Hand-over after Tuesday's visit to a firm that rents automation to small factories. They want a six-axis collaborative robot arm that tends a lathe one month and stacks cartons the next. Each arm goes out many times a year, travels in a van, and is set up by people who have never seen it before.

**What it must do**
- Carry 20 kg, gripper included, at full stretch, and reach at least 1.6 m from the shoulder joint to the tool face.
- Repeat within 0.1 mm.
- Turn at least ±150° on every axis, at 100°/s or more, and 200°/s on the last two.
- Notice contact on upper arm, forearm or wrist, and be led by hand with pushes up to 150 N.
- Stop through two independent channels (ISO 13849, category 3, PL d). Arm and gripper must keep hold of the load, and a pinned person must be freed even after a drive has tripped.

**Where it lives**
- IP54, with nothing outside that a strap or pallet can snag.
- No cabinet beside it: just a 48 V supply, 1,000 W typical.
- 75 kg at most, for their lifting gear.
- Their stands have a 420 mm square top, six M12 screws from below on a 330 mm circle, and two 8 mm dowels opposite each other on that circle, midway between screws.
- Their grippers fit ISO 9409-1-63-4-M6.
- A failed joint must be repaired in their own depot, with hand tools.

**Business**
They and similar firms would take 400 a year at about €32,000, so our works cost has to stay under €16,000. We are machine builders: we machine and assemble. Tooling must pay back within two years, so over 800 arms, and we have only four fitters for this line.

## Design

**Twenty kilos at arm's length**

I start with the arm stretched level. I take 950 mm from shoulder to elbow, 680 mm from elbow to wrist and 157 mm from the wrist to the tool face, with the last axis 190 mm to the side. The tool face is then √(1,787² + 190²) = 1,797 mm from the shoulder joint.

The payload alone asks 20 × 9.81 × 1.787 = 351 N m of J2. I estimate 42 kg of arm beyond J2, centred about 0.88 m out, which adds 363 N m. So J2 needs roughly 715 N m just to stand still. The same estimate gives 254 N m at J3, 58 at J4 and 33 at J5.

The obvious layout puts all links in one plane, with forks at the joints. Two links 140 mm wide, bent by 150°, would overlap for the first 70 / tan 15° = 261 mm, so the fork would need slots that long. I set the upper arm beside the shoulder instead, and let an L-shaped elbow bring the forearm back to the centre plane. The forearm then folds past the upper arm. The wrist steps aside in the same way.

**Feeling a touch through a gearbox**

One arcminute of backlash at J2 is 0.5 mm at the tool, which rules out ordinary planetary gears. Strain-wave sets have practically none, and their hollow middle leaves room for cables. At 75% efficiency the joints give:

| Joint | Motor × ratio | Rated torque | Needed | Speed |
|---|---|---|---|---|
| J1, J2 | 7 N m × 160 | 840 N m | 715 (J2) | 120°/s |
| J3 | 3.2 × 120 | 288 | 254 | 120°/s |
| J4 | 1.6 × 100 | 120 | 58 | 180°/s |
| J5, J6 | 0.95 × 100 | 71 | 33 (J5) | 234°/s |

J1 lifts nothing, but its bearing takes J2's whole moment as tilt, so it shares J2's size. Four sizes for six joints also serve the cost aim: fewer set-ups, and larger orders for gears and motors.

Contact could be read from motor current, which costs nothing. But at J2's rated torque the gear swallows 1,120 − 840 = 280 N m, or 156 N at the tool, as much as the hardest push I have to understand. So each joint gets a torque sensor after the gear: a stainless disc with eight spokes. Its rim sits in a crossed roller bearing, 140 × 175 × 16 mm at J1 and J2, which takes the tilt and leaves the spokes the torque.

Gear, sensor, frameless motor, brake and encoders lie on one axis. Building them straight into the links would save some flanges, but a worn joint would then be stripped inside a casting. I make each drive a cartridge that is run in on the bench and held in its link by twelve screws. The encoder rings have set screws, so once a small puller has drawn off the tail bearing, encoder, brake and motor come off with hand tools.

**One harness, no slip rings**

With nothing allowed outside, the bus runs through a central tube in every joint, and motor power through all but the last. No joint turns a full revolution, so the leads can twist and slip rings aren't needed. The tube's bore follows from the plugs: Ø30 at J1 and J2 passes an XT90, 23.3 mm across its corners. The leads are held at one rubber grip per joint and slide in a snap-in bush at the tube's other end. The long runs lie in braided sleeves, clipped to cast bosses.

**Hollow links, and how to get inside**

The links must be stiff, closed and hollow, most with mouths at right angles. Each cartridge mouth is narrower than the room behind it, so steel cores couldn't be drawn out. Sand cores can, and patterns suit 800 arms better than dies. So base and links are A356 sand castings, machined at mouths, rims, seats and threads. Walls are 5 to 5.5 mm. The shoulder has 8 mm, because its cover's opening interrupts the section that carries J1's torque. I estimate 115 MPa there at the 1,500 N m peak, which is to be confirmed with strain gauges. Even in the T6 temper, sand-cast A356 yields at about 165 MPa but bears only some 60 MPa over many millions of reversals. So how often J1's torque passes about half that peak has to be worked out before the patterns are made, and the wall thickened if it does so too often.

Oval openings give access to the drives and, in the upper arm, let a straight driver reach the link screws. Five PC-ABS covers close them, each with four snap hooks, so a fitter needs no screws there. The cartridges' housings are turned from 6061, with pilots and dowels to place them.

Sealing is by O-rings at the metal joints, lip seals at the turning gaps, and soft foam under covers and plates. Most of the foam is 2 mm thick in a 1.3 mm gap, so it is squeezed by a third.

**Stopping, and letting go**

The controller could sit in the shoulder, but two drives fill that already. The foot has to span the 330 mm bolt circle anyway, so at Ø370 it takes three stacked boards and a braking resistor on an aluminium floor plate.

Each joint has a spring-applied brake on the motor shaft. J2's gives 10 × 160 = 1,600 N m at the output against 715. Two stop lines run up the arm, and either one cuts the gate drivers and closes the brakes without software. The gripper's supply is a separate rail that no stop touches.

For a pinned person there is a key-operated joint selector and a guarded switch on the foot. They open one brake at a time with the motor rail off, and so still work after a drive trips. The price is that a loaded joint that nobody holds sinks, by my estimate about 50 mm a press at full reach. That could crush a person pinned underneath, so the switch is a two-way toggle that springs back to the middle, not a push button. Its two ways are marked in two colours, with arrows to match printed on the links, and both channels close the brake at the first movement the other way. Pushed the wrong way, it still lets the arm sink by those 50 mm. A notice above the panel therefore tells helpers to check the arrow and to take the arm's weight first, far out and never alone: up to (20 + 42) × 9.81 = 608 N. How far the arm still sinks with the switch pushed the right way has to be tested.

For leading by hand, a grip with two buttons and a light band stands on top of the wrist. A waist of Ø86 under a top of Ø101 would suit the hand, but would also hold a strap by 7.5 mm all round. So the grip tapers upward, from Ø96 to Ø89, and a strap slides off. Whether a hand still holds it in an upward pull has to be tried.

**Building and repairing it**

The cartridges are built first. Two go into the shoulder, which is bolted to the base from inside. The controller's leads are plugged in outside the foot before it is lifted in. Upper arm, elbow, forearm, wrist and tool ring follow, then the cap and covers. The leads are threaded through each cartridge on the bench, except J3's, which come from J2 and are threaded in the upper arm. The main fuse is changed from outside. To reach the boards in the foot, the arm has to come off its stand, which I accept in exchange for having no cabinet.

**Against the customer's list**

- Payload, 20 kg at full stretch: static torque met on paper, with J3 closest at 254 / 288 = 88% of rated. That is for a load centred at the tool face; 100 mm further out adds 20 N m and brings J3 to 274 / 288 = 95%, too close while the masses are estimates. Unless weighed parts prove it, J3 needs a shorter forearm or a stronger motor. The shoulder's fatigue life is to be worked out and its stress tested.
- Reach: met, 1,797 mm.
- Speed: met by the motor ratings for each joint by itself, 120°/s at the slowest and 234°/s on the last two. Lifting 20 kg at full stretch, J2 alone takes 715 × 2.09 / 0.75 = 2.0 kW, before its motor's own losses, of the 2.4 kW that the 50 A rail gives, so the joints can't all run at full speed and load together.
- Range: met joint by joint, ±170° at J3 and ±175° elsewhere. Only the controller limits it; there are no hard stops. With J2 far down, the arm can touch its own stand, so the controller must keep an outline of each stand and block those paths, which isn't programmed yet.
- Repeatability, contact sensing and hand guiding at 150 N: to be tested.
- Two channels to PL d: to be tested. The circuits have two channels, but no board has been built, the firmware isn't written and there is no rating yet.
- Holding load and gripper, and freeing a person: provided for, except that the arm can still sink onto that person, by about 50 mm a press if the switch is pushed the wrong way, and by a distance not yet known if it is pushed the right way; to be tested with the safety functions.
- IP54: to be tested.
- Nothing to snag: missed. The arm's own cables run inside and a strap slides off the hand grip, but the plugs at the foot and the gripper's lead at the tool ring stand out. Smooth hoods must cover the plugs at both ends, with the foot's switches, key and fuse regrouped clear of them. How far the plugs reach, how tightly their cables bend and how the panel is then laid out have to be worked out.
- No cabinet, just a supply: met, the controller sits in the foot and takes 48 V; 1,000 W typical is to be measured.
- Mass: missed. I estimate 84 kg against 75. The shoulder with its two drives, not counting their output sides, is 29.7 kg of that, and is where I would look first. More than 9 kg must go, as 84 is an estimate and the hoods add to it: links 190 mm shorter in all still reach √(1,597² + 190²) = 1,608 mm, and their smaller moment allows a lighter shoulder and drives. Whether these save enough has to be worked out.
- Stand: met, Ø370 on the 420 mm top, with its screws and dowels.
- Tool face: met, to ISO 9409-1-63-4-M6.
- Depot repair: to be tested. Hand tools and a small bearing puller suffice for encoder, brake and motor, but the other bearings and the seals are pressed in deeper, so wear there means swapping the whole cartridge.
- Works cost and tooling: not costed. Before release, parts and hours have to be added up against €16,000, and the tooling spread over 800 arms. Shared cartridge sizes, sand castings and snap-on covers serve them; the nine moulds for the plastic pieces are the tooling to watch.
- Four fitters: not shown. 400 arms a year need 2,400 drives, and building those on the bench takes the same four people's time. The hours for a drive and for an arm have to be timed on the first trial arm.

**Too heavy to hoist, and sinking when freed**

The model that follows still has the long links and the bare plugs, and leaves out the printed marks, arrows and notice for the brake release. Brake release and weight hold up delivery: one can crush someone, so its sink must be cut, by a brake that closes sooner or a prop that carries the arm, and then has to pass its test; the other overloads the customer's lifting gear. The first trial arm can do without the hoods, but no delivered arm can.

design.py (build123d, millimetres) builds the pieces and their assembly, and ends with product, the parts list, where each made piece names the folder of its shop programs. Its other words: bodies: what moves as one, the first standing still; joins: how the copies of a body hold; joints: a tree, each at 0 in the pose drawn; flexible: thin and springy; couples: gears, screws, belts and cables; cables: drawn only; order: each copy with the way it comes from, and how far; show: about six seconds of the product at work; stands: false if it is held, hung or bolted down; mounted: what a wall, door or bench holds; yearly: how many are made in a year; spec: the ratings, loads, sizes and flows of such a product; drives: what moves each axis; tools: tool points with their payload; unit: two parts of one bought reducer or screw. Part 1 of 4:

FILE: design.py
"""Six-axis collaborative arm for 20 kg, with a torque sensor in each joint and the controller in its foot."""

import math
from collections import defaultdict
from functools import cache

from build123d import *


class Sizes:
    """A named list of sizes."""

    def __init__(self, **sizes):
        self.__dict__.update(sizes)


def sin(angle):
    return math.sin(math.radians(angle))


def cos(angle):
    return math.cos(math.radians(angle))


X, Y, Z, ORIGIN = Vector(1, 0, 0), Vector(0, 1, 0), Vector(0, 0, 1), Vector(0, 0, 0)

# ---------------------------------------------------------------- axes and pose
SHOULDER_HEIGHT = 440  # floor to J2
UPPER_ARM = 950  # J2 to J3
FOREARM = 680  # J3 to J5
WRIST_OFFSET = 190  # J4 to J6
TOOL_DROP = 157  # J5 to the tool face
LEAN, BEND = 30, 99
TILT = 180 - LEAN - BEND
GAP = 1  # between two links

BASE_HEIGHT = 157
COLUMN = SHOULDER_HEIGHT - BASE_HEIGHT - GAP  # J2 down to the shoulder's lower mouth
BARREL = 142  # centre plane to the J2 and J3 mouths
NECK = 251  # J3 to the J4 mouth
SLEEVE = FOREARM - NECK - GAP  # J5 back to the forearm's open end
HEAD = 95  # J4 to the J5 mouth
CHEEK = WRIST_OFFSET - HEAD - GAP  # J6 to the wrist's side mouth
CUFF = 95  # J5 down to the J6 mouth
R_J1, R_J2, R_J3, R_J4, R_WRIST = 124, 114, 89, 71, 65  # the skin at each seam

# ---------------------------------------------------------------- the skin
# Each link lies flat in its XY plane. A row steers one section: x, y on the inside of the bend, x, y on the outside,
# the widest line in percent from the inside, half the width, and how full the inner half is (2: an ellipse).
SKINS = {
    "shoulder": [
        (R_J1, -COLUMN, -R_J1, -COLUMN, 50, R_J1, 2), (R_J1, -225, -R_J1, -214, 50, R_J1, 2),
        (R_J1, -165, -R_J1, -128, 50, R_J1, 2), (R_J1, -130, -R_J1, -28, 51, 123, 2), (125, -118, -104, 65, 56, 116, 2),
        (130, -R_J2, -31, 116, 54, R_J2, 2), (136, -R_J2, 71, R_J2, 50, R_J2, 2), (BARREL, -R_J2, BARREL, R_J2, 50, R_J2, 2)],
    "upper arm": [
        (R_J2, 0, -R_J2, 0, 50, R_J2, 2), (R_J2, 14, -R_J2, 58, 50, R_J2, 2), (116, 31, -124, 147, 50, 117, 2),
        (136, 51, -82, 223, 49, 112, 2.2), (193, 60, 52, 240, 48, 88, 2.9), (290, 61, 242, 223, 50, 71, 3.2),
        (430, 61, 429, 213, 50, 67, 3.2), (590, 61, 594, 211, 50, 68, 3.2), (730, 58, 763, 211, 50, 73, 3),
        (825, 52, 933, 221, 50, 84, 2.4), (858, 38, 1028, 198, 50, R_J3, 2),
        (UPPER_ARM - R_J3, 16, UPPER_ARM + R_J3, 85, 50, R_J3, 2), (UPPER_ARM - R_J3, 0, UPPER_ARM + R_J3, 0, 50, R_J3, 2)],
    "elbow": [
        (R_J4, -NECK, -R_J4, -NECK, 50, R_J4, 2), (R_J4, -206, -R_J4, -203, 50, R_J4, 2), (R_J4, -155, -R_J4, -128, 50, 75, 2),
        (74, -110, -73, -33, 49, 84, 2), (84, -91, -66, 62, 53, 87, 2), (104, -R_J3, -9, 100, 53, 90, 2),
        (124, -R_J3, 76, R_J3, 50, R_J3, 2), (BARREL, -R_J3, BARREL, R_J3, 50, R_J3, 2)],
    "forearm": [
        (R_J4, -SLEEVE, -R_J4, -SLEEVE, 50, R_J4, 2), (R_J4, -342, -R_J4, -342, 50, R_J4, 2), (R_J4, -230, -R_J4, -230, 50, R_J4, 2),
        (70, -130, -R_J4, -107, 50, 72, 2), (68, -85, -72, -12, 50, 73, 2), (69, -68, -65, 63, 56, 69, 2),
        (76, -R_WRIST, -11, 71, 53, R_WRIST, 2), (86, -R_WRIST, 47, R_WRIST, 50, R_WRIST, 2), (HEAD, -R_WRIST, HEAD, R_WRIST, 50, R_WRIST, 2)],
    "wrist": [
        (R_WRIST, -CUFF, -R_WRIST, -CUFF, 50, R_WRIST, 2), (R_WRIST, -86, -67, -70, 50, 66, 2), (67, -76, -72, -15, 50, 70, 2),
        (72, -69, -62, 62, 52, 71, 2), (79, -R_WRIST, 10, 70, 51, 68, 2), (86, -R_WRIST, 62, R_WRIST, 50, R_WRIST, 2),
        (CHEEK, -R_WRIST, CHEEK, R_WRIST, 50, R_WRIST, 2)],
}
SECTIONS = {"shoulder": 22, "upper arm": 56, "elbow": 22, "forearm": 26, "wrist": 18}
RUN_OUT = 10  # the skin goes on past each mouth, which is machined
WALLS = {"shoulder": 8, "upper arm": 5.5, "elbow": 5, "forearm": 5, "wrist": 5}  # the shoulder carries J1's torque past its cover's opening
COVER_WALL = 3
GATE_FLAT = 2.5  # height of a small upright flat on each cover's rim, where the gate is cut off

SEAM, FOAM = 1.3, 2  # a gasket of soft EPDM foam (6 kPa) as fitted, and as cut
# The oval covers. at: a point of the rim in the link's plane; way: where the cover comes off; arc: radius of a curved rim;
# seam: the room for the gasket; hooks: place along the rim and half-span of each pair of snap hooks
SHOULDER_COVER = Sizes(link="shoulder", at=(-21, -57), way=157, arc=330, seam=SEAM, hooks=((-90, 95), (45, 102)))
ELBOW_COVER = Sizes(link="elbow", at=(-5, 3), way=153, arc=None, seam=SEAM, hooks=((-30, 69), (45, 63)))
HUB_COVER = Sizes(link="upper arm", at=(0, 150), way=113, arc=None, seam=2 * SEAM, hooks=((-75, 71), (45, 88)))
CROWN_COVER = Sizes(link="upper arm", at=(UPPER_ARM, 150), way=67, arc=None, seam=SEAM, hooks=((-22, 61), (60, 56)))
HEAD_COVER = Sizes(link="forearm", at=(-26, 10), way=158, arc=None, seam=SEAM, hooks=((-12, 47), (30, 46)))
COVERS = (SHOULDER_COVER, ELBOW_COVER, HUB_COVER, CROWN_COVER, HEAD_COVER)
# A hook holds about 40 N and lets go when the cover is prised at its seam; the gasket pushes with 30 N in all.
HOOK = Sizes(width=10, thick=2.1, barb=0.7, play=0.15, step=3.5, catch=16, nose=4, ramp=63, rib=1.4)
LUG = Sizes(width=22, top=5, foot=20, notch=2.5, notch_width=13.5, slot_d=25, slot_width=6, slot_depth=4.5)

# ---------------------------------------------------------------- screws, dowels and fits
PITCH = {2.5: 0.45, 3: 0.5, 4: 0.7, 5: 0.8, 6: 1, 8: 1.25, 12: 1.75}
CLEAR = {2.5: 2.9, 3: 3.4, 4: 4.5, 5: 5.5, 6: 6.6, 8: 9, 12: 13.5}  # ISO 273 medium
HEAD_D = {2.5: 4.5, 3: 5.5, 4: 7, 5: 8.5, 6: 10, 8: 13, 12: 18}  # ISO 4762
SINK_D = {3: 6.2, 4: 8, 5: 9, 6: 11, 8: 14}  # counterbores
KEY = {2.5: 2, 3: 2.5, 4: 3, 5: 4, 6: 5, 8: 6, 12: 10}
CONE = 2.24  # ISO 10642: the head is this many diameters across
FIT, LINK_FIT = 0.02, 0.05  # off the radius of a pilot in a turned bore; in a link, or where the face is milled too
TIGHT = 0.005  # on the radius of a bearing seat, k5
BOND = 0.05  # glue line
EDGE = 0.5  # lead-in chamfer
CORD, GROOVE_WIDTH, GROOVE_DEPTH = 2, 2.65, 1.5  # O-rings and their grooves, ISO 3601
THIN_CORD, RECESS_WIDTH, RECESS_DEPTH = 1, 1.3, 0.8  # O-rings round a short spigot
SHIM, SHIM_STOCK = 0.5, 0.8  # a shim's gap; the laminated shim as bought
SHIM_SQUEEZE = {"Inner": 0.03, "Outer": 0.04, "Rotor": 0}  # it is peeled to this much over the measured gap
GRIP_OF_RUBBER = 0.2  # on the radius of a rubber bush
BOARD = 1.6

# ---------------------------------------------------------------- leads and plugs
WIRE = {6: 4.3, 4: 3.6, 2.5: 2.9, 1.5: 2.4}  # mm2: diameter, in silicone
BUS_CABLE, ENCODER_LEAD, THIN_LEAD, WINDING_LEAD = 4, 2.4, 2, 1.5
CABLE_BEND = 3.15  # radius, in diameters
# A mated plug: how far from its pads and how high over the board its leads leave it, and how far left of their way the plus pole or phase U lies.
# Those without a reach stand upright.
XT90, XT60, XT30 = Sizes(reach=42, height=5.2, pole=-5.45), Sizes(reach=30, height=4.2, pole=-3.6), Sizes(reach=22, height=2.7, pole=2.5)
MINI_FIT, MR30 = Sizes(reach=38, height=6.5, pole=10), Sizes(reach=25, height=2.8, pole=3.5)
ZE, GH = Sizes(reach=13, height=3, pole=0), Sizes(reach=8, height=2.2, pole=0)
ZE_UP, GH_UP, DF11 = Sizes(reach=0, height=8, pole=0), Sizes(reach=0, height=7.5, pole=0), Sizes(reach=0, height=8.5, pole=0)
XT30_UP = Sizes(reach=0, height=17, pole=2.5)
# Every run is threaded with its plugs on, before the split bush and grip go in. Across their corners an XT90 (23.3) and a ZE (17.6) pass the tubes
# of J1 to J3 (30, 30 and 25), and an XT30 (11.4) and the bus's two-row DF11 (11.2) those of J4 to J6 (17, 14 and 14).
# The forearm's eye has J3's size of bush, whose bore of 23 passes the XT60 (17.5) and the ZE on the free end of J4's run.
# The long runs lie in braided sleeves. d: over the sleeve; start, end: of its axis, in the link; clips: how far from the start; up: the way their screws look
ARM_SLEEVE = Sizes(link="upper arm", d=11, start=Vector(45, 85, 0), end=Vector(UPPER_ARM - 45, 85, 0), clips=(47, 833), up=Y, boss=50)
FORE_SLEEVE = Sizes(link="forearm", d=9, start=Vector(40, -355, 0), end=Vector(40, -72, 0), clips=(277,), up=-X, boss=30)
SLEEVES, BRAID = (ARM_SLEEVE, FORE_SLEEVE), 0.5
CLIP = Sizes(width=12, band=1.5, tab=2, reach=8, boss_r=7, thread=9.5)  # P-clips, each on a cast boss
EYE = Sizes(at=10, thick=8, r=18)  # the cast eye that carries the near end of the forearm's sleeve


def plug(kind, x, y, way=0):
    """A plug on a board: the middle of its pads, and the way in which its leads leave."""
    return Sizes(kind=kind, at=(x, y), way=way)


# Drive boards. drop: the radius at which leads pass the rim; pad: x and y limits of the gap pad under the bridge
DRIVE_BOARDS = {
    "large": Sizes(r=70, bore=19, drop=76, pad=(-41, 0, -56, -21), posts=[(60, 8), (-25, 58), (-55, -30), (30, -13)], plugs=dict(
        power=plug(XT90, -10, 30), power_on=plug(XT90, -10, 53), motor=plug(MINI_FIT, 7, -38), bus=plug(ZE, -57, 5), bus_on=plug(ZE_UP, -36, 41, 90),
        brake=plug(ZE, -53, 20, 180), encoder=plug(GH, -59, -14.5, 180), gauge=plug(GH_UP, -25, -10), winding=plug(GH, 56, -19))),
    "medium": Sizes(r=64, bore=16, drop=68.5, pad=(-22, 8, -48, -20), posts=[(42, -18), (-22, 46), (-34, -38)], plugs=dict(
        power=plug(XT90, -10, 28), power_on=plug(XT60, 8, 48.5), motor=plug(MR30, 12, -34), bus=plug(ZE_UP, -32, 3), bus_on=plug(ZE_UP, -36, 32, 90),
        brake=plug(ZE, -46, 19, 180), encoder=plug(GH, -51, -14, 180), gauge=plug(GH_UP, -21, -11), winding=plug(GH, 50, -22))),
    "small": Sizes(r=47, bore=12, drop=50.5, pad=(-19, 5, -30, -14), posts=[(19, -10), (-15, 25), (-27, -18)], plugs=dict(
        power=plug(XT30, -2, 20), power_on=plug(XT60, -7, 36), motor=plug(MR30, 8, -25), bus=plug(DF11, -27, 5.5, 180), bus_on=plug(ZE_UP, 35, 3),
        brake=plug(ZE, -28, 17, 180), encoder=plug(GH, -35.5, -7, 180), gauge=plug(GH_UP, -16.5, -8), winding=plug(GH, 34, -13), grip=plug(GH_UP, -16.4, 35, 90),
        power_twin=plug(XT30_UP, -7.6, 20))),
}
FUSE_PEG = Sizes(at=(-6.6, 45), d=2.4)  # of the ATO holder for the wrist's fuse, on the medium board
# The controller's plugs lie flat at the edges of its boards, so that all are reached with the boards stacked.
POWER_PLUGS = dict(inlet=plug(XT90, 50, 8), arm=plug(XT90, -50, -10, 180), resistor=plug(XT90, 50, 32), overheat=plug(GH, -69, 20, 180),
                   button=plug(ZE, 65, -25), logic=plug(ZE, -30, -46, 270), io=plug(ZE, -54, -46, 270))
MAIN_PLUGS = dict(ethernet=plug(GH, 69, -15), io=plug(GH, 69, 24), safety=plug(GH, 30, -49, 270), supply=plug(ZE, -54, -46, 270))
SAFETY_PLUGS = dict(selector=plug(GH, 69, 24), stop=plug(GH, 69, -4), release=plug(GH, 69, -28), power=plug(ZE, -30, -46, 270), main=plug(GH, 30, -49, 270),
                    bus=plug(ZE, -66, 20, 180))
TOOL_PLUGS = dict(bus=plug(ZE, -34, -22, 90), socket=plug(GH, 0, 22, 90))
GRIP_PLUGS = dict(arm=plug(GH_UP, 0, 22, 90), left=plug(GH_UP, -18, 0, 180), right=plug(GH_UP, 18, 0, 180))

# ---------------------------------------------------------------- the four drive cartridges
# A cartridge's axis is z, its output looks toward +z, and z = 0 lies just ahead of its clamp ring.
SIXTEEN = [22.5 * k + 11.25 for k in range(16)]
KEEPERS = SIXTEEN[::4]  # these screws keep the cartridge together on the bench
MAINS = [a for a in SIXTEEN if a not in KEEPERS]  # these go through into the links
TWELVE = [30 * k + 15 for k in range(12)]
EIGHT = [45 * k for k in range(8)]
FOUR = [90 * k + 45 for k in range(4)]
HUB_DOWELS = [a + 22.5 for a in EIGHT[::2]]  # should the flexspline slip under its screws, they alone carry the peak torque to the sensor
POSTS, BRAKE_SCREWS = (60, 180, 300), (120, 240, 345)
DOWEL_AT, STACK_DOWEL_AT, GAUGE_LEAD_AT = 45, 180, 90
LEADS_AT, BRAKE_LEAD_AT = 30, 180  # the windows in the motor housing and in the end shield
WINDOW_ROUND, SHIELD_WINDOW = 3, 16
DOWEL_DEPTH, DOWEL_PLAY, DOWEL_CLEAR = 8, 0.03, 0.1
DOWEL_PASS = 0.3  # the stack's dowel only passes through the circular spline, which its pilot centres and its screws hold
GAUGE_HOLE, BUSH_SLIT = 12, 0.4  # the hole passes the gauges' plug
# A harness bush's four barbed fingers snap into a groove in the central tube; it goes in with about 10 N and holds about 50 N.
# catch, root: how far under the flange the groove and the fingers begin
BUSH = Sizes(catch=9, root=2, finger=4, barb=0.5, land=0.5, nose=3, ramp=63, play=0.1, groove_width=3.15, groove_depth=0.6)
LANES = {1: 45, -1: -45, 0: 210, "gauge": 125}  # where the two poles, the bus and the gauges' lead lie in the central tube
TAIL_FLAT, DISC_FLOAT = 1, 1  # two flats on the rotor shaft drive the brake disc, which slides on them
SPIGOT, LIP = 2, 3  # how far one piece enters or rims the next
HEAD_POST, BOARD_POST = 8, 5  # standoffs of the encoder head and of the drive board
SHIELD_WALL, GAP_PAD = 3, 6  # the pad is squeezed to the board's standoffs
MOTOR_SET, OUTPUT_SET = (3, 6), (2.5, 3)  # set screws of the two encoder rings


def cartridge(**sizes):
    """A cartridge's sizes, with the level of each face along its axis."""
    g = Sizes(**sizes)
    g.out_r = g.lip_seal[0] / 2
    g.tube_r = g.inner_seal[0] / 2
    g.lip_r = min(g.spline_r + 2.5, g.pilot_r - 1)
    g.z_ring = g.z_bearing + SPIGOT
    g.z_sensor = g.z_bearing - SPIGOT
    g.z_race = g.z_bearing - g.roller[2]
    g.z_boss = g.z_race - LIP + SPIGOT
    g.z_gland = g.z_boss - g.cup_length
    g.z_spline = g.z_gland + g.spline_t
    g.z_motor = g.z_gland - g.gland_t
    g.z_shaft = g.z_gland + 5
    g.z_seal = g.z_shaft - g.inner_seal[2] - 0.5
    g.z_front = g.z_gland - 2.5 - g.grease_seal[2]
    g.z_hub = g.z_front - g.front_ball[2]
    g.z_stack = g.z_hub - g.collar
    g.z_wall = g.z_stack - g.stack - g.winding - 2
    g.z_rear = g.z_wall + SHIM - g.rear_ball[2]
    g.z_brake = g.z_wall - 8
    g.z_tail = g.z_brake - g.brake_t
    g.z_rings = g.z_tail - 5
    g.z_track = g.z_rings - 1.5
    g.z_reader = g.z_tail - HEAD_POST
    g.z_floor = g.z_reader - BOARD
    g.z_tube = g.z_floor - 1 - g.tail_ball[2]
    g.z_shield = g.z_tube - 2
    g.z_board = g.z_shield - BOARD_POST
    g.case_thread = g.case_length - (g.z_ring + g.ring_t - g.z_seat) + 2
    g.stack_depth = g.stack_dowel[1] - g.spline_t - g.gland_t - g.flange_t
    g.dowel_circle = g.boss_r - 2 - g.hub_dowel[0] / 2
    g.tail_r = g.rear_ball[0] / 2 - 0.5
    g.neck_r = g.tube_r - 0.5
    g.collar_r = g.neck_r + OUTPUT_SET[1] + 0.5
    return g


# Each motor is wound for its rated torque at its joint's top speed, where its back EMF is 41 to 44 V.
G50 = cartridge(
    name="50", ratio=160, rim_r=107.5, case_r=100.5, pilot_r=92, pilot=14, ledge=20, z_seat=-28, z_bearing=-16, ring_t=5,
    roller=(140, 175, 16), race_r=81, lip_seal=(150, 170, 10), z_face=7, web=8, pocket_r=54, link_r=63, plate=12, eye_r=48,
    bore_r=15, boss_r=40, boss_t=8, boss_circle=30, cup_r=63.5, room_r=65.5, cup_length=64, cam_t=19, cam_circle=25.5,
    spline_r=85, spline_t=29, spline_circle=75, gland_t=6, flange_t=7, motor_r=68, stator_r=63.5, air_r=39, coil_r=45,
    magnet_r=27.5, stack=36, winding=8, collar=2, window=38, sill=46, grease_seal=(60, 72, 7), inner_seal=(35, 42, 4),
    front_ball=(60, 78, 10), rear_ball=(45, 58, 7), tail_ball=(40, 50, 6), brake_r=58, brake_t=22, brake_circle=52, post_circle=41,
    dowel=6, hub_dowel=(8, 20), stack_dowel=(6, 50), bolt=8, case_length=30, keeper_length=16, spline_length=55,
    link_bolt=8, link_length=50, flange_length=25, flange_sink=9, boss_bolt=12, boss_length=20, cam_bolt=4, cam_length=14,
    brake_bolt=4, brake_length=30, shield_length=16,
    motor_nm=7, peak_nm=12.5, rpm=3200, amps=45, brake_nm=10, board="large", wire=WIRE[6], phases=WIRE[6],
    grams=dict(cam=950, cup=550, spline=1700, roller=1000, stator=1850, magnet=450, brake=950, disc=80, front_ball=104, rear_ball=40, tail_ball=23))
G40 = cartridge(
    name="40", ratio=120, rim_r=83.5, case_r=78, pilot_r=72, pilot=12, ledge=18, z_seat=-22, z_bearing=-13, ring_t=4,
    roller=(110, 135, 12), race_r=63.5, lip_seal=(115, 130, 8), z_face=7, web=8, pocket_r=42, link_r=49.5, plate=10, eye_r=38,
    bore_r=12.5, boss_r=32, boss_t=7, boss_circle=24, cup_r=51, room_r=53, cup_length=53, cam_t=16, cam_circle=21.5,
    spline_r=67.5, spline_t=24, spline_circle=60, gland_t=5, flange_t=6, motor_r=54.5, stator_r=50, air_r=31.5, coil_r=37.5,
    magnet_r=23, stack=26, winding=7, collar=2, window=20, sill=43, grease_seal=(50, 60, 7), inner_seal=(28, 35, 4),
    front_ball=(50, 65, 7), rear_ball=(40, 52, 7), tail_ball=(30, 37, 4), brake_r=46, brake_t=18, brake_circle=41, post_circle=41,
    dowel=5, hub_dowel=(6, 16), stack_dowel=(5, 40), bolt=6, case_length=25, keeper_length=12, spline_length=45,
    link_bolt=6, link_length=40, flange_length=25, flange_sink=7, boss_bolt=8, boss_length=16, cam_bolt=3, cam_length=12,
    brake_bolt=4, brake_length=25, shield_length=14,
    motor_nm=3.2, peak_nm=6.4, rpm=2400, amps=15, brake_nm=5, board="medium", wire=WIRE[6], phases=WIRE[2.5],
    grams=dict(cam=500, cup=300, spline=900, roller=400, stator=850, magnet=220, brake=550, disc=50, front_ball=52, rear_ball=33, tail_ball=8))
G32 = cartridge(  # its crossed roller bearing (C 15 kN, C0 24 kN) carries the overhung forearm, 175 N m with the payload
    name="32", ratio=100, rim_r=66, case_r=62, pilot_r=58, pilot=10, ledge=14, z_seat=-29, z_bearing=-12, ring_t=4,
    roller=(90, 115, 13), race_r=54, lip_seal=(95, 110, 6), z_face=6, web=6, pocket_r=35, link_r=40.5, plate=8, eye_r=33,
    bore_r=8.5, boss_r=26, boss_t=6.5, boss_circle=19.5, cup_r=41, room_r=43, cup_length=44, cam_t=14, cam_circle=16.5,
    spline_r=55, spline_t=20, spline_circle=50, gland_t=5, flange_t=5, motor_r=45.5, stator_r=42, air_r=27, coil_r=31,
    magnet_r=18, stack=20, winding=6, collar=2, window=20, sill=35, grease_seal=(40, 47, 4), inner_seal=(20, 26, 4),
    front_ball=(40, 52, 7), rear_ball=(30, 42, 7), tail_ball=(25, 32, 4), brake_r=38, brake_t=15, brake_circle=33, post_circle=33,
    dowel=4, hub_dowel=(4, 16), stack_dowel=(4, 35), bolt=4, case_length=30, keeper_length=12, spline_length=40,
    link_bolt=5, link_length=40, flange_length=25, flange_sink=6, boss_bolt=8, boss_length=16, cam_bolt=3, cam_length=12,
    brake_bolt=3, brake_length=20, shield_length=14,
    motor_nm=1.6, peak_nm=3.2, rpm=3000, amps=10, brake_nm=2.5, board="small", wire=WIRE[2.5], phases=WIRE[1.5],
    grams=dict(cam=270, cup=160, spline=480, roller=360, stator=480, magnet=150, brake=350, disc=30, front_ball=33, rear_ball=26, tail_ball=7))
G25 = cartridge(
    name="25", ratio=100, rim_r=60, case_r=56, pilot_r=52, pilot=10, ledge=14, z_seat=-19, z_bearing=-13, ring_t=4,
    roller=(80, 96, 8), race_r=45.5, lip_seal=(85, 100, 6), z_face=6, web=6, pocket_r=29, link_r=35.5, plate=8, eye_r=26,
    bore_r=7, boss_r=20, boss_t=6, boss_circle=15, cup_r=32, room_r=33, cup_length=37, cam_t=11, cam_circle=14.5,
    spline_r=42.5, spline_t=14, spline_circle=37.5, gland_t=4, flange_t=4, motor_r=33.5, stator_r=30, air_r=20, coil_r=21.5,
    magnet_r=15, stack=24, winding=5, collar=6, window=20, sill=23, grease_seal=(35, 42, 4), inner_seal=(17, 23, 3),
    front_ball=(35, 47, 7), rear_ball=(25, 37, 7), tail_ball=(20, 27, 4), brake_r=30, brake_t=14, brake_circle=26, post_circle=26,
    dowel=3, hub_dowel=(4, 12), stack_dowel=(3, 28), bolt=4, case_length=20, keeper_length=10, spline_length=30,
    link_bolt=5, link_length=35, flange_length=20, flange_sink=6, boss_bolt=5, boss_length=12, cam_bolt=3, cam_length=12,
    brake_bolt=3, brake_length=20, shield_length=14,
    motor_nm=0.95, peak_nm=1.9, rpm=3900, amps=7.5, brake_nm=1.5, board="small", wire=WIRE[2.5], phases=WIRE[1.5],
    grams=dict(cam=130, cup=80, spline=210, roller=110, stator=280, magnet=80, brake=200, disc=20, front_ball=29, rear_ball=22, tail_ball=6))
CARTRIDGES = (G50, G40, G32, G25)
CAM_WEB = 6  # the wave generator under its screws
EFFICIENCY = 0.75  # of a strain-wave set

# Each joint: its cartridge, how far that stands out of its housing, how far its output is turned from mid-range as drawn,
# the housing's mouth (z out of it), and the face of the link that is bolted to the output (z into that link).
J1 = Sizes(name="J1", g=G50, proud=28, turn=0, skin_r=R_J1, house="shoulder", mouth=Plane(-Y * COLUMN, -X, -Y), driven="base", face=Plane(Z * BASE_HEIGHT, X, -Z))
J2 = Sizes(name="J2", g=G50, proud=28, turn=-LEAN, skin_r=R_J2, house="shoulder", mouth=Plane(X * BARREL, -Y, X), driven="upper arm", face=Plane(ORIGIN, X, Y))
J3 = Sizes(name="J3", g=G40, proud=22, turn=BEND, skin_r=R_J3, house="elbow", mouth=Plane(X * BARREL, -Y, X), driven="upper arm", face=Plane(X * UPPER_ARM, -X, Y))
J4 = Sizes(name="J4", g=G32, proud=0, turn=0, skin_r=R_J4, house="elbow", mouth=Plane(-Y * NECK, -X, -Y), driven="forearm", face=Plane(-Y * SLEEVE, X, Y))
J5 = Sizes(name="J5", g=G25, proud=19, turn=TILT, skin_r=R_WRIST, house="forearm", mouth=Plane(X * HEAD, -Y, X), driven="wrist", face=Plane(X * CHEEK, Y, -X))
J6 = Sizes(name="J6", g=G25, proud=0, turn=0, skin_r=R_WRIST, house="wrist", mouth=Plane(-Y * CUFF, X, -Y), driven="tool", face=Plane(-Z * (CUFF + GAP), X, -Z))
JOINTS = (J1, J2, J3, J4, J5, J6)
PAD = 1.5  # the machined seat of the link screws stands off the cast face

# ---------------------------------------------------------------- base
BASE_R, BASE_KNEE, BASE_NECK, BASE_WALL = 185, 86, 138, 5.5
KNEE_ROUND, NECK_ROUND = 45, 40
CAST_ROUND = 5  # inside corners of the base
FOOT_T, FOOT_R, FLOOR_R, FLOOR_T, FLOOR_SINK = 13, 140, 155, 3, 3.5
FLOOR_SEAL_R, FLAT_THREAD = 145, 6.1  # the step for the floor's gasket; blind M4 of floor and panel
FOOT_THREAD, FOOT_DOWEL = 22, 8
FOOT_CIRCLE, FOOT_BOLTS, FOOT_BOSS, FOOT_DOWELS = 165, [60 * k + 30 for k in range(6)], (13, 32), (60, 240)
FLOOR_CIRCLE, FLOOR_SCREWS = 149, [45 * k + 22.5 for k in range(8)]
FLAT_X, FLAT_Z, FLAT_WALL = 165, 14, 10  # the flat for the socket panel
PANEL, PANEL_WINDOW, PANEL_ROUNDS, PANEL_Z, PANEL_T, PANEL_PLAY = (144, 68), (124, 42), (5, 8), 49, 3, 0.2
PANEL_SCREWS = [(u, v) for u in (-66, 0, 66) for v in (-29.5, 29.5)]
PANEL_SEAL = 4  # width of the step for the panel's gasket
# Parts that a nut holds in a panel: thread, collar across, height outside, length inside, nut across flats
POWER_SOCKET = Sizes(d=25, pitch=1.5, collar=30, front=14, back=24, nut=30)
FUSE_HOLDER = Sizes(d=22, pitch=1, collar=27, front=12, back=45, nut=26)
SIGNAL_SOCKET = Sizes(d=12, pitch=1, collar=16, front=11, back=14, nut=15)
PANEL_BUTTON = Sizes(d=12, pitch=0.75, collar=14, front=2, back=18, nut=14)
RELEASE_SWITCH = Sizes(d=12, pitch=0.75, collar=14, front=9, back=18, nut=14)
SELECTOR = Sizes(d=12, pitch=0.75, collar=14, front=7, back=22, nut=14)
SELECTOR_TICKS = Sizes(angles=EIGHT, inner=7.5, outer=9.5, width=0.2, depth=0.3)  # run, float and J1 to J6
GUARD = Sizes(d=19, bore=16, height=8, floor=1)  # the release switch's lever stands 2 over its rim, for a fingertip
TOOL_SOCKET = Sizes(d=8, pitch=0.5, collar=10, front=1.2, back=10, nut=10)
GRIP_BUTTON = Sizes(d=19, pitch=1, collar=25, front=2.5, back=16, nut=22)
PANEL_PARTS = {"Fuse holder": (FUSE_HOLDER, (46, 0)), "Power socket": (POWER_SOCKET, (12, 0)),
               "IO socket": (SIGNAL_SOCKET, (-16, 10)), "Safety socket": (SIGNAL_SOCKET, (-34, 10)), "Release switch": (RELEASE_SWITCH, (-52, 10)),
               "Power button": (PANEL_BUTTON, (-16, -10)), "Ethernet socket": (SIGNAL_SOCKET, (-34, -10)), "Joint selector": (SELECTOR, (-52, -10))}
CARD, CARD_X, CARD_POSTS = (150, 110), -15, (12, 32, 22)  # the controller's boards and their standoffs
CARD_HOLES = [(u, v) for u in (-70, 0, 70) for v in (-50, 50)]
RESISTOR, RESISTOR_AT, RESISTOR_HOLES, RESISTOR_TAB = (120, 60, 30), (0, 90), (-67, 67), 40

# ---------------------------------------------------------------- forearm seam, wrist cap, grip and tool ring
RED_RING = Sizes(inner=68.5, outer=71.5, width=5)
BAND = Sizes(width=20, thick=0.6, gap=0.6, play=0.1)
BAND_R = R_J4 - BAND.thick + FIT
COUPLING = Sizes(r=62, inner=52, length=26, screws_at=15, bolt=5, bolt_length=16, sunk=0.4, seal_at=6, flange=6, dowel_r=57, dowel=(4, 14))
CAP_RIM = Sizes(link="wrist", at=(0, -5), way=133, arc=None, seam=1, hooks=())
CAP = Sizes(r=58.5, waist=70, top_r=48, top=106, lip=3, skirt=15, hole=12, seat=3.5, thread=7.5, back_thread=6, flat=5, stop_r=3)
CAP_SCREWS = [(84, 0), (11, 64), (11, -64)]  # along the slanted rim and across it
CAP_BACK_SCREW = 67  # upright, behind the cap
# The grip narrows all the way up. waist: the height of its buttons; tab: where the tabs under its top end
GRIP = Sizes(waist=132, tab=153, top_r=44, top=166, wall=2.5, seat=44.4, seat_d=26, oval=(48, 29), oval_ahead=8, oval_depth=0.6,
             crest=(15, 164), crest_r=260, light=6, lid_r=43.5, post_r=28, post=45, board_r=36.5, ledge_r=39.5, lip_r=43.2, lip_gap=0.3)
GRIP_RIM = Sizes(link=None, arc=GRIP.crest_r, seam=2)  # the gasket between the grip's top and the light band
TOOL = Sizes(r=66, inner=55, height=44, flange_t=9, screw_r=60, board_r=52, board_hole=12, post_r=47, post=10,
             socket_z=30, thread=10, sink=5, plate=(30, 25, 2.5), plate_round=1.5, plate_seat=61, plate_screws=(10.5, 7.5), plate_thread=4.2,
             port=14, port_seal=20, post_thread=7)
TOOL_DOWEL, TOOL_DOWEL_DEPTH = (4, 12), 4.5  # it clocks the tool flange to the ring
TOOL_FACE = Sizes(boss_r=40, circle=31.5, recess_r=20, recess=6, bolt=6, thread=10, dowel=6, dowel_depth=7)  # ISO 9409-1-63-4-M6
TOOL_SCREWS = [a + 22.5 for a in EIGHT]
TOOL_FLANGE_T = TOOL_DROP - CUFF - GAP - TOOL.height
MARK = Sizes(d=3.5, depth=1.2, back=4)  # zero marks beside the wrist's seams

# ---------------------------------------------------------------- where each link stands
UP, FORE = Vector(-sin(LEAN), 0, cos(LEAN)), Vector(-sin(LEAN + BEND), 0, cos(LEAN + BEND))
AT_J2 = Z * SHOULDER_HEIGHT
AT_J3 = AT_J2 + UP * UPPER_ARM
AT_J5 = AT_J3 + FORE * FOREARM
AT_J6 = AT_J5 - Y * WRIST_OFFSET
FRAMES = {
    "base": Location(),
    "shoulder": Plane(AT_J2, Y, X).location,
    "upper arm": Plane(AT_J2 + Y * (BARREL + GAP), UP, UP.cross(Y)).location,
    "elbow": Plane(AT_J3, Y, FORE.cross(Y)).location,
    "forearm": Plane(AT_J5, -Y, FORE.cross(Y)).location,
    "wrist": Plane(AT_J6, Y, X).location,
    "tool": Pos(AT_J6),
}


# ================================================================ drawing aids
def polar(r, angle, z=0):
    return Vector(r * cos(angle), r * sin(angle), z)


def circle_of(r, angles, z=0, down=True):
    """Places on a bolt circle; a hole or a screw's shank goes toward -z from them, or toward +z."""
    return [Pos(polar(r, a, z)) * Rot(0 if down else 180, 0, 0) for a in angles]


def half_section(*corners):
    """The face that is revolved about z, from corners (r, z) or (r, z, chamfer)."""
    points = []
    for k, (r, z, *chamfer_size) in enumerate(corners):
        here = Vector(r, 0, z)
        beside = [Vector(c[0], 0, c[1]) for c in (corners[k - 1], corners[(k + 1) % len(corners)])]
        points += [here + (p - here).normalized() * chamfer_size[0] for p in beside] if chamfer_size else [here]
    return Face(Wire.make_polygon(points))


def turned(*corners):
    return Solid.revolve(half_section(*corners), 360, Axis.Z)


def rod(r, z0, z1):
    return Solid.make_cylinder(r, abs(z1 - z0), Plane(Z * min(z0, z1)))


def block(x0, x1, y0, y1, z0, z1):
    return Solid.make_box(abs(x1 - x0), abs(y1 - y0), abs(z1 - z0), Plane((min(x0, x1), min(y0, y1), min(z0, z1))))


def groove(r, z):
    """An O-ring's groove in a pilot of radius r, as corners in the order of falling z."""
    return [(r - LINK_FIT, z + GROOVE_WIDTH / 2), (r - GROOVE_DEPTH, z + GROOVE_WIDTH / 2), (r - GROOVE_DEPTH, z - GROOVE_WIDTH / 2), (r - LINK_FIT, z - GROOVE_WIDTH / 2)]


def recess(r, z):
    """The step for a thin O-ring at the mouth of a bore of radius r, as corners from the face inward."""
    return [(r + RECESS_WIDTH, z), (r + RECESS_WIDTH, z - RECESS_DEPTH), (r, z - RECESS_DEPTH, 0.3)]


def tap_drill(d):
    return round(d - PITCH[d] + 0.004, 2 if d < 3 else 1)


def blind_hole(d, depth, core=None, deeper=0):
    """A hole from z = 0 down that ends in the drill's point; below a thread or a reamed length the drill goes deeper."""
    core = core or d
    step = [(d / 2, -depth)] + ([(core / 2, -depth), (core / 2, -depth - deeper)] if deeper else [])
    return turned((0, 0), (d / 2, 0), *step, (0, -depth - deeper - 0.3 * core))


def drilled(places, d, depth):
    """Holes that go through what lies within depth of their places."""
    add([at * rod(d / 2, 0, -depth) for at in places], mode=Mode.SUBTRACT)


def tapped_hole(d, depth):
    return blind_hole(d, depth, tap_drill(d), round(2 * PITCH[d] + 0.2, 1))


def tapped(places, d, depth):
    add([at * tapped_hole(d, depth) for at in places], mode=Mode.SUBTRACT)


def reamed(places, d, depth):
    add([at * blind_hole(d, depth, d - 0.2, 1) for at in places], mode=Mode.SUBTRACT)


def countersunk(places, d, depth, sunk=0.0):
    r, cone = CLEAR[d] / 2, CONE * d / 2 + sunk
    add([at * turned((0, 1), (cone + 1, 1), (r, r - cone), (r, -depth), (0, -depth)) for at in places], mode=Mode.SUBTRACT)


def steered(rows, t):
    """The section at t, from 0 to 1, of the smooth curve that the rows steer."""
    spans = len(rows) - 3
    knots = [0] * 3 + list(range(spans + 1)) + [spans] * 3
    t = min(max(t, 0), 1) * spans
    k = min(int(t), spans - 1)
    near = [list(row) for row in rows[k:k + 4]]
    for level in (1, 2, 3):
        for i in range(3, level - 1, -1):
            f = (t - knots[k + i]) / (knots[k + i + 4 - level] - knots[k + i])
            near[i] = [a + (b - a) * f for a, b in zip(near[i - 1], near[i])]
    return near[3]


def skin_section(rows, t, wall):
    """The upper half of a link's outline at t, or of the room inside a wall."""
    def marks(t):
        xi, yi, xo, yo, widest, half, full = steered(rows, t)
        inner, outer = Vector(xi, yi), Vector(xo, yo)
        return inner, outer, inner + (outer - inner) * (widest / 100), half, full

    (inner, outer, middle, half, full), before, after = marks(t), marks(t - 1e-6), marks(t + 1e-6)
    across = (outer - inner).normalized()
    inward = [(after[k] - before[k]).normalized().cross(Z) for k in (0, 1)]
    inner += inward[0] * math.copysign(wall, inward[0].dot(across))
    outer -= inward[1] * math.copysign(wall, inward[1].dot(across))
    across = (outer - inner).normalized()
    middle = inner + across * (middle - inner).dot(across)
    half -= wall * math.hypot(1, (after[3] - before[3]) / (after[2] - before[2]).length)
    points = []
    for angle in range(0, 181, 15):
        reach, n = (inner - middle, full) if cos(angle) > 0 else (middle - outer, 2)
        swell = (abs(cos(angle)) ** n + abs(sin(angle)) ** n) ** (-1 / n)
        points.append(middle + (reach * cos(angle) + Z * (half * sin(angle))) * swell)
    rise = Z * (half * math.radians(15))
    return Edge.make_spline(points, [rise, -rise], parameters=list(range(13)), scale=False)


@cache
def skin(link, wall=0):
    """A link's outer body, lofted through evenly spaced sections, or the room inside a wall."""
    rows = [list(row) for row in SKINS[link]]
    for end, neighbour in ((rows[0], rows[1]), (rows[-1], rows[-2])):
        way = (Vector(*end[:2]) - Vector(*neighbour[:2])).normalized() * (RUN_OUT + wall)
        end[:4] = end[0] + way.X, end[1] + way.Y, end[2] + way.X, end[3] + way.Y
    fine = [steered(rows, k / 600) for k in range(601)]
    run = [0]
    for a, b in zip(fine, fine[1:]):
        run.append(run[-1] + math.dist(a[:2], b[:2]) + math.dist(a[2:4], b[2:4]))
    count = SECTIONS[link]
    stops = [min(range(601), key=lambda k: abs(run[k] - run[-1] * i / (count - 1))) / 600 for i in range(count)]
    sections = [skin_section(rows, t, wall) for t in stops]
    upper = Shell.make_loft([Wire(edge) for edge in sections]).face()
    ends = [Face(Wire([edge, edge.mirror(Plane.XY)])) for edge in (sections[0], sections[-1])]
    return Solid(Shell([upper, upper.mirror(Plane.XY), *ends]))


def rim_frame(cover):
    """A cover's place on its link: z is the way it comes off, x runs along the rim and y across the link."""
    return Plane(Vector(*cover.at), polar(1, cover.way + 90), polar(1, cover.way)).location


def rim_height(cover, x, lift=0):
    return cover.arc - math.sqrt((cover.arc - lift) ** 2 - x * x) if cover.arc else lift


def beyond(cover, lift=0):
    """All that lies more than lift outside the rim of a cover's opening."""
    if cover.arc:
        return Solid.make_cylinder(cover.arc - lift, 400, Plane((0, -200, cover.arc), Z, Y))
    return block(-300, 300, -200, 200, lift, 300)


@cache
def skin_at(cover, wall=0):
    """The link's skin as seen from the cover."""
    return rim_frame(cover).inverse() * skin(cover.link, wall)


@cache
def rim_outline(cover, wall=0, lift=0, count=60):
    """Points round the opening, where the skin meets the rim, counterclockwise from the end at +x."""
    dome = (skin_at(cover, wall) & beyond(cover, lift)).solid()
    rim = max((f for f in dome.faces() if f.geom_type != GeomType.BSPLINE), key=lambda f: f.area)
    fine = sorted((p for e in rim.edges() for p in e.positions([k / 400 for k in range(401)]) if p.Y > -1e-4), key=lambda p: -p.X)
    run = [0]
    for a, b in zip(fine, fine[1:]):
        run.append(run[-1] + math.hypot(b.X - a.X, b.Y - a.Y) + 30 * abs(math.atan2(abs(b.Y), b.X) - math.atan2(abs(a.Y), a.X)))
    half = [fine[min(range(len(fine)), key=lambda k: abs(run[k] - run[-1] * i / (count // 2)))] for i in range(count // 2 + 1)]
    return [(p.X, abs(p.Y)) for p in half] + [(p.X, -p.Y) for p in half[-2:0:-1]]


def loop(points):
    return Wire(Edge.make_spline([Vector(*p) for p in points], periodic=True))


def hook_places(cover):
    """Each snap hook's place on the rim; y points at the wall, and y = 0 is the floor of the lug's notch."""
    return [Pos(x, side * (span + LUG.notch), rim_height(cover, x)) * Rot(0, 0, 90 - 90 * side) for x, span in cover.hooks for side in (1, -1)]


# ================================================================ the cartridges' made pieces
@cache
def make_output_flange(g):
    """Clamps the crossed roller bearing's inner ring to the torque sensor, runs in the lip seal and pilots the next link."""
    spigot, neck = g.roller[0] / 2 - FIT, g.neck_r + FIT
    with BuildPart() as flange:
        revolve(half_section(
            (neck, g.z_face, 0.3), (g.out_r - LINK_FIT, g.z_face, EDGE), *groove(g.out_r, g.z_face - 2.5), (g.out_r - LINK_FIT, g.z_bearing + SHIM),
            (spigot, g.z_bearing + SHIM), (spigot, g.z_sensor, EDGE), (g.pocket_r, g.z_sensor), (g.pocket_r, g.z_face - g.web),
            (neck, g.z_face - g.web, 0.3)), Axis.Z)
        drilled(circle_of(g.link_r, SIXTEEN, g.z_face), CLEAR[g.link_bolt], g.z_face - g.z_sensor)
        drilled(circle_of(g.link_r, KEEPERS, g.z_face), SINK_D[g.link_bolt], g.flange_sink)
        reamed(circle_of(g.link_r, [DOWEL_AT], g.z_face), g.dowel, DOWEL_DEPTH)
        drilled(circle_of(g.boss_circle + 2, [GAUGE_LEAD_AT], g.z_face), GAUGE_HOLE, g.web)
    return flange.part


def sensor_window(g):
    """Mean radius and width of the windows between the torque sensor's spokes, and the angle between their round ends."""
    inner, outer = g.boss_r + 2, g.pocket_r + 1
    r, width = (inner + outer) / 2, outer - inner
    return r, width, 360 / len(EIGHT) - math.degrees((width + 0.6 * g.dowel + 2) / r)

@cache
def make_torque_sensor(g):
    """A spoked disc: the flexspline drives its hub, and its rim sits in the crossed roller bearing."""
    seat, bore, back = g.roller[0] / 2 + TIGHT, g.tube_r + 1, g.z_race - LIP
    r, width, span = sensor_window(g)
    with BuildPart() as sensor:
        revolve(half_section(
            (bore, g.z_sensor, 0.3), (seat, g.z_sensor, EDGE), (seat, g.z_race), (g.out_r, g.z_race), (g.out_r, back, 0.3),
            (g.boss_r + FIT, back, 0.3), (g.boss_r + FIT, g.z_boss), (bore, g.z_boss, 0.3)), Axis.Z)
        with BuildSketch(Plane.XY.offset(back)):
            for spoke in EIGHT:
                SlotArc(Edge.make_circle(r, start_angle=spoke + 22.5 - span / 2, end_angle=spoke + 22.5 + span / 2), width)
        extrude(amount=g.z_sensor - back, mode=Mode.SUBTRACT)
        drilled(circle_of(g.link_r, SIXTEEN, g.z_sensor), g.link_bolt, g.z_sensor - back)
        drilled(circle_of(g.boss_circle, EIGHT, g.z_sensor), g.boss_bolt, g.z_sensor - g.z_boss)
        drilled(circle_of(g.dowel_circle, HUB_DOWELS, g.z_sensor), g.hub_dowel[0], g.z_sensor - g.z_boss)
    return sensor.part


def stack_dowel_place(g, z):
    return circle_of(g.spline_circle, [STACK_DOWEL_AT], z)


def spline_thread(g):
    return g.spline_length - g.spline_t - g.gland_t - g.flange_t + 2


@cache
def make_gear_housing(g):
    """Seats the crossed roller bearing at the front and the circular spline at the back; its flange is screwed into the link."""
    seat, step = g.roller[1] / 2, g.z_race - LIP - 2
    rim, z_pilot = g.lip_r, g.z_seat - g.pilot
    with BuildPart() as housing:
        revolve(half_section(
            *recess(seat, g.z_ring)[::-1], (g.rim_r, g.z_ring, 0.3), (g.rim_r, g.z_seat, 0.3), (g.pilot_r - LINK_FIT, g.z_seat),
            *groove(g.pilot_r, g.z_seat - 6), (g.pilot_r - LINK_FIT, z_pilot, EDGE), (rim, z_pilot), (rim, g.z_spline - LIP, 0.3),
            (g.spline_r + FIT, g.z_spline - LIP, EDGE), (g.spline_r + FIT, g.z_spline), (g.room_r + RECESS_WIDTH, g.z_spline),
            (g.room_r + RECESS_WIDTH, g.z_spline + RECESS_DEPTH), (g.room_r, g.z_spline + RECESS_DEPTH), (g.room_r, step),
            (g.race_r, step), (g.race_r, g.z_race - SHIM), (seat, g.z_race - SHIM)), Axis.Z)
        thick = g.z_ring - g.z_seat
        drilled(circle_of(g.case_r, MAINS, g.z_ring), CLEAR[g.bolt], thick)
        drilled(circle_of(g.case_r, KEEPERS, g.z_ring), g.bolt, thick)
        drilled(circle_of(g.case_r, [DOWEL_AT], g.z_ring), g.dowel + DOWEL_CLEAR, thick)
        tapped(circle_of(g.spline_circle, TWELVE, g.z_spline, down=False), g.bolt, spline_thread(g))
        reamed(circle_of(g.spline_circle, [STACK_DOWEL_AT], g.z_spline, down=False), g.stack_dowel[0], g.stack_depth)
    return housing.part


@cache
def make_clamp_ring(g):
    """Clamps the crossed roller bearing's outer ring against the arm's tipping moment, and holds the output seal.
    It has its full depth out past the screws, whose heads lie in pockets."""
    seal, spigot, top = g.lip_seal[1] / 2, g.roller[1] / 2 - FIT, g.z_ring + g.ring_t
    boss = g.case_r + g.bolt / 2
    with BuildPart() as ring:
        revolve(half_section(
            (seal, -GAP, EDGE), (boss, -GAP, 0.3), (boss, top), (g.rim_r, top, 0.3), (g.rim_r, g.z_ring), (spigot, g.z_ring),
            (spigot, g.z_bearing, 0.3), (g.race_r, g.z_bearing), (g.race_r, -GAP - g.lip_seal[2]), (seal, -GAP - g.lip_seal[2])), Axis.Z)
        drilled(circle_of(g.case_r, SIXTEEN, top), CLEAR[g.bolt], g.ring_t)
        drilled(circle_of(g.case_r, SIXTEEN, -GAP), SINK_D[g.bolt], -GAP - top)
    return ring.part


@cache
def make_gland(g):
    """The wall between gear and motor, with the grease seal, the rotor's front bearing and a dish for the circular spline's O-ring."""
    seal, ball, rim, dish = g.grease_seal[1] / 2, g.front_ball[1] / 2, g.lip_r, g.z_gland - RECESS_DEPTH
    with BuildPart() as gland:
        revolve(half_section(
            (seal - 2.5, dish), (g.room_r + RECESS_WIDTH, dish), (g.room_r + RECESS_WIDTH, g.z_gland), (g.spline_r + FIT, g.z_gland),
            (g.spline_r + FIT, g.z_gland + LIP, EDGE), (rim, g.z_gland + LIP, 0.3), (rim, g.z_motor, 0.3), (g.stator_r - FIT, g.z_motor),
            (g.stator_r - FIT, g.z_motor - SPIGOT, EDGE), (ball + 3.5, g.z_motor - SPIGOT), (ball + 3.5, g.z_hub, 0.3), (ball, g.z_hub, EDGE),
            (ball, g.z_front), (seal, g.z_front, 0.3), (seal, g.z_gland - 2), (seal - 2.5, g.z_gland - 2)), Axis.Z)
        drilled(circle_of(g.spline_circle, TWELVE, g.z_gland), CLEAR[g.bolt], g.gland_t)
        drilled(stack_dowel_place(g, g.z_gland), g.stack_dowel[0] + DOWEL_CLEAR, g.gland_t)
    return gland.part


def lead_window(g):
    """The window for the motor's leads and their plug: how near it comes to the axis, and the level of its front."""
    return g.sill, g.z_stack - g.stack - 1


@cache
def make_motor_housing(g):
    """A cup for the stator, with the rotor's rear bearing in its floor and the brake's seat behind it."""
    ball, shoulder, back, (sill, lintel) = g.rear_ball[1] / 2, g.z_stack - g.stack, g.z_brake - 1, lead_window(g)
    with BuildPart() as housing:
        revolve(half_section(
            (g.stator_r, g.z_motor, EDGE), (g.spline_r, g.z_motor, 0.3), (g.spline_r, g.z_motor - g.flange_t, 0.3), (g.motor_r, g.z_motor - g.flange_t),
            (g.motor_r, back, EDGE), (g.brake_r + FIT, back, 0.3), (g.brake_r + FIT, g.z_brake), (ball - 2, g.z_brake),
            (ball - 2, g.z_rear - SHIM), (ball, g.z_rear - SHIM), (ball, g.z_wall, EDGE), (g.stator_r - 1, g.z_wall),
            (g.stator_r - 1, shoulder), (g.stator_r, shoulder)), Axis.Z)
        drilled(circle_of(g.spline_circle, TWELVE, g.z_motor), CLEAR[g.bolt], g.flange_t)
        drilled(stack_dowel_place(g, g.z_motor), g.stack_dowel[0] + DOWEL_CLEAR, g.flange_t)
        drilled(circle_of(g.brake_circle, BRAKE_SCREWS, g.z_wall), g.brake_bolt, g.z_wall - g.z_brake)
        with BuildSketch(Plane(polar(sill, LEADS_AT, back), polar(1, LEADS_AT), Z)):
            RectangleRounded(g.motor_r, g.window, WINDOW_ROUND, align=(Align.MIN, Align.CENTER))
        extrude(amount=lintel - back, mode=Mode.SUBTRACT)
    return housing.part


def board_frame(g):
    """A drive board's place in its cartridge; its upper side looks to the back."""
    return Pos(0, 0, g.z_board) * Rot(180, 0, 0)


def board_posts(g, height=0):
    """The places of a drive board's screws, at a height over its underside."""
    return [board_frame(g) * Pos(x, y, height) for x, y in DRIVE_BOARDS[g.board].posts]


@cache
def make_end_shield(g):
    """Slides onto the motor housing. It carries the central tube's tail bearing, the harness's grip and the drive board, whose heat it takes away."""
    skirt, outside, ball, nose = g.motor_r + LINK_FIT, g.motor_r + SHIELD_WALL, g.tail_ball[1] / 2, g.bore_r + SHIELD_WALL
    with BuildPart() as shield:
        revolve(half_section(
            (skirt, g.z_wall, EDGE), (outside, g.z_wall, EDGE), (outside, g.z_shield, EDGE), (nose, g.z_shield), (nose, g.z_board, 0.3),
            (g.bore_r, g.z_board, EDGE), (g.bore_r, g.z_tube - 0.5), (ball, g.z_tube - 0.5), (ball, g.z_floor, EDGE), (skirt, g.z_floor)), Axis.Z)
        drilled(circle_of(g.post_circle, POSTS, g.z_floor), CLEAR[3], g.z_floor - g.z_shield)
        drilled(board_posts(g, -BOARD_POST), 3, g.z_floor - g.z_shield)
        with Locations(Rot(0, 0, BRAKE_LEAD_AT)):
            add(block(0, outside + 1, -SHIELD_WINDOW / 2, SHIELD_WINDOW / 2, g.z_floor, g.z_wall), mode=Mode.SUBTRACT)
    return shield.part


def tail_flats(g, play=0):
    return [block(-g.tail_r, g.tail_r, side * (g.tail_r - TAIL_FLAT - play), side * (g.tail_r + 1), g.z_rings, g.z_brake - 0.5) for side in (1, -1)]


def cam_thread(g):
    return g.cam_length - CAM_WEB + 1.5


@cache
def make_rotor_shaft(g):
    """Hollow, with the inner seal in its nose; from the front: wave generator, grease seal, bearing, magnets, bearing, brake disc, encoder ring."""
    bore, seal, front, rear = g.tube_r + 1, g.inner_seal[1] / 2, g.front_ball[0] / 2 + TIGHT, g.rear_ball[0] / 2 + TIGHT
    collar, seat, tail, stack_end = front + 1.5, g.magnet_r - BOND, g.tail_r - FIT, g.z_stack - g.stack
    with BuildPart() as shaft:
        revolve(half_section(
            (seal, g.z_shaft, 0.3), (front, g.z_shaft, EDGE), (front, g.z_hub), (collar, g.z_hub), (collar, g.z_stack), (seat, g.z_stack),
            (seat, stack_end, EDGE), (rear + 1.5, stack_end), (rear + 1.5, g.z_wall + SHIM), (rear, g.z_wall + SHIM), (rear, g.z_brake - 0.5),
            (tail, g.z_brake - 0.5), (tail, g.z_tail - 0.5), (tail - 0.5, g.z_tail - 0.5), (tail - 0.5, g.z_rings + 0.5, 0.3),
            (bore, g.z_rings + 0.5, 0.3), (bore, g.z_seal), (seal, g.z_seal)), Axis.Z)
        add(tail_flats(g, FIT), mode=Mode.SUBTRACT)
        tapped(circle_of(g.cam_circle, FOUR, g.z_shaft), g.cam_bolt, cam_thread(g))
    return shaft.part


@cache
def make_central_tube(g):
    """Turns with the output: it shields the harness from the rotor, runs in the inner seal and takes the output's angle back to the encoder."""
    floor, front, back = g.bore_r + BUSH.groove_depth, g.z_face - BUSH.catch, g.z_face - BUSH.catch - BUSH.groove_width
    with BuildPart() as tube:
        revolve(half_section(
            (g.bore_r, g.z_face, 0.3), (g.neck_r, g.z_face, 0.3), (g.neck_r, g.z_face - g.web), (g.tube_r, g.z_face - g.web), (g.tube_r, g.z_rings + 1.5),
            (g.neck_r, g.z_rings), (g.neck_r, g.z_tube, 0.3), (g.bore_r, g.z_tube, 0.3),
            (g.bore_r, back), (floor, back), (floor, front), (g.bore_r, front)), Axis.Z)
    return tube.part


@cache
def make_drive_board(kind):
    """The bare board of a joint's drive."""
    b = DRIVE_BOARDS[kind]
    with BuildPart() as board:
        with BuildSketch():
            Circle(b.r)
            Circle(b.bore, mode=Mode.SUBTRACT)
            with Locations(b.posts):
                Circle(1.6, mode=Mode.SUBTRACT)
            if kind == "medium":
                with Locations(FUSE_PEG.at):
                    Circle(FUSE_PEG.d / 2, mode=Mode.SUBTRACT)
        extrude(amount=BOARD)
    return board.part


# ================================================================ the cartridges' bought parts
def ring_corners(inner, outer, z0, z1):
    return [(inner, z0), (outer, z0), (outer, z1), (inner, z1)]


@cache
def make_bearing_ring(size, outer):
    """One ring of a rolling bearing, standing on z = 0; the inner ring carries the row of balls or rollers, drawn as a ridge"""
    bore, outside, width = size[0] / 2, size[1] / 2, size[2]
    split, row = (bore + outside) / 2 - (outside - bore) / 8, min(outside - bore, width) / 3.5
    play = 0.05 if outer else 0
    way = [(split + play, z) for z in (0, width / 2 - row)] + [(split + row + play, width / 2)] + [(split + play, z) for z in (width / 2 + row, width)]
    with BuildPart() as ring:
        revolve(half_section(*way, (outside if outer else bore, width, 0.3), (outside if outer else bore, 0, 0.3)), Axis.Z)
    return ring.part


@cache
def make_lip_seal(size):
    """A radial shaft seal, ISO 6194, from z = 0 down; its lip is drawn as it is before the shaft spreads it."""
    shaft, outside, width = size[0] / 2, size[1] / 2, size[2]
    with BuildPart() as seal:
        revolve(half_section(
            (shaft + 0.6, 0), (outside, 0, 0.3), (outside, -width, 0.3), (outside - 1.2, -width), (outside - 1.2, -1.2), (shaft + 1.6, -1.2),
            (shaft + 1.2, -0.8 * width), (shaft + 0.3, -0.8 * width), (shaft - 0.25, -0.6 * width)), Axis.Z)
    return seal.part


@cache
def make_o_ring(bore, cord=CORD):
    with BuildPart() as ring:
        Torus((bore + cord) / 2, cord / 2)
    return ring.part


def shim_radii(g, where):
    """Two shims set the clamping of the crossed roller bearing's rings, and the third the rotor's end float."""
    ball = g.rear_ball[1] / 2
    return {"Inner": (g.roller[0] / 2 + 0.1, g.out_r), "Outer": (g.race_r, g.roller[1] / 2 - 0.1), "Rotor": (ball - 2.5, ball - 0.1)}[where]


@cache
def make_shim(g, where):
    """As it is fitted, peeled."""
    with BuildPart() as shim:
        revolve(half_section(*ring_corners(*shim_radii(g, where), 0, SHIM + SHIM_SQUEEZE[where])), Axis.Z)
    return shim.part


def lane(g, strand, turn=0):
    return polar(0.52 * g.bore_r, LANES[strand] + turn)


def strand_d(g, strand):
    return {0: BUS_CABLE, "gauge": THIN_LEAD}.get(strand, g.wire)


@cache
def make_harness_grip(g):
    """A split rubber insert in the end shield's nose: the one place in a joint where the leads are held."""
    r, front, back = g.bore_r + GRIP_OF_RUBBER, g.z_tube - 1, g.z_board - BOARD
    with BuildPart() as insert:
        revolve(half_section((0, front), (r, front, EDGE), (r, g.z_board), (r + 1.5, g.z_board), (r + 1.5, back, 0.4), (0, back)), Axis.Z)
        for strand in LANES:
            drilled([Pos(lane(g, strand) + Z * front)], strand_d(g, strand), front - back)
    return insert.part


@cache
def make_harness_bush(g):
    """Guards the mouth of the central tube; it is slit, opened over the leads once their plugs have passed, and snapped in. They slide and twist through it freely."""
    r, bore, catch, half = g.bore_r + FIT, g.bore_r - 1, g.z_face - BUSH.catch - BUSH.play, BUSH.finger / 2
    crest, tip = catch - BUSH.barb * cos(BUSH.ramp) / sin(BUSH.ramp), catch - BUSH.nose
    bead = turned((r - 0.3, catch), (r, catch), (r + BUSH.barb, crest), (r + BUSH.barb, crest - BUSH.land), (r - 0.3, tip))
    with BuildPart() as bush:
        revolve(half_section((bore, g.z_face + 1.5, 0.8), (r + 1.5, g.z_face + 1.5, 0.4), (r + 1.5, g.z_face), (r, g.z_face), (r, tip, 0.3), (bore, tip, EDGE)), Axis.Z)
        with Locations([Rot(0, 0, a) for a in FOUR]):
            add(bead & block(0, r + 2, -half, half, tip, catch))
            add([block(bore - 1, r + 2, side * half, side * (half + BUSH_SLIT), tip, g.z_face - BUSH.root) for side in (1, -1)], mode=Mode.SUBTRACT)
        add(block(0, r + 2, -BUSH_SLIT / 2, BUSH_SLIT / 2, tip, g.z_face + 2), mode=Mode.SUBTRACT)
    return bush.part


@cache
def make_gap_pad(kind):
    """Lies between a drive board's bridge and the end shield; drawn in the board's frame, before it is squeezed."""
    with BuildPart() as pad:
        add(block(*DRIVE_BOARDS[kind].pad, (GAP_PAD - BOARD_POST) / 2, -(GAP_PAD + BOARD_POST) / 2))
    return pad.part
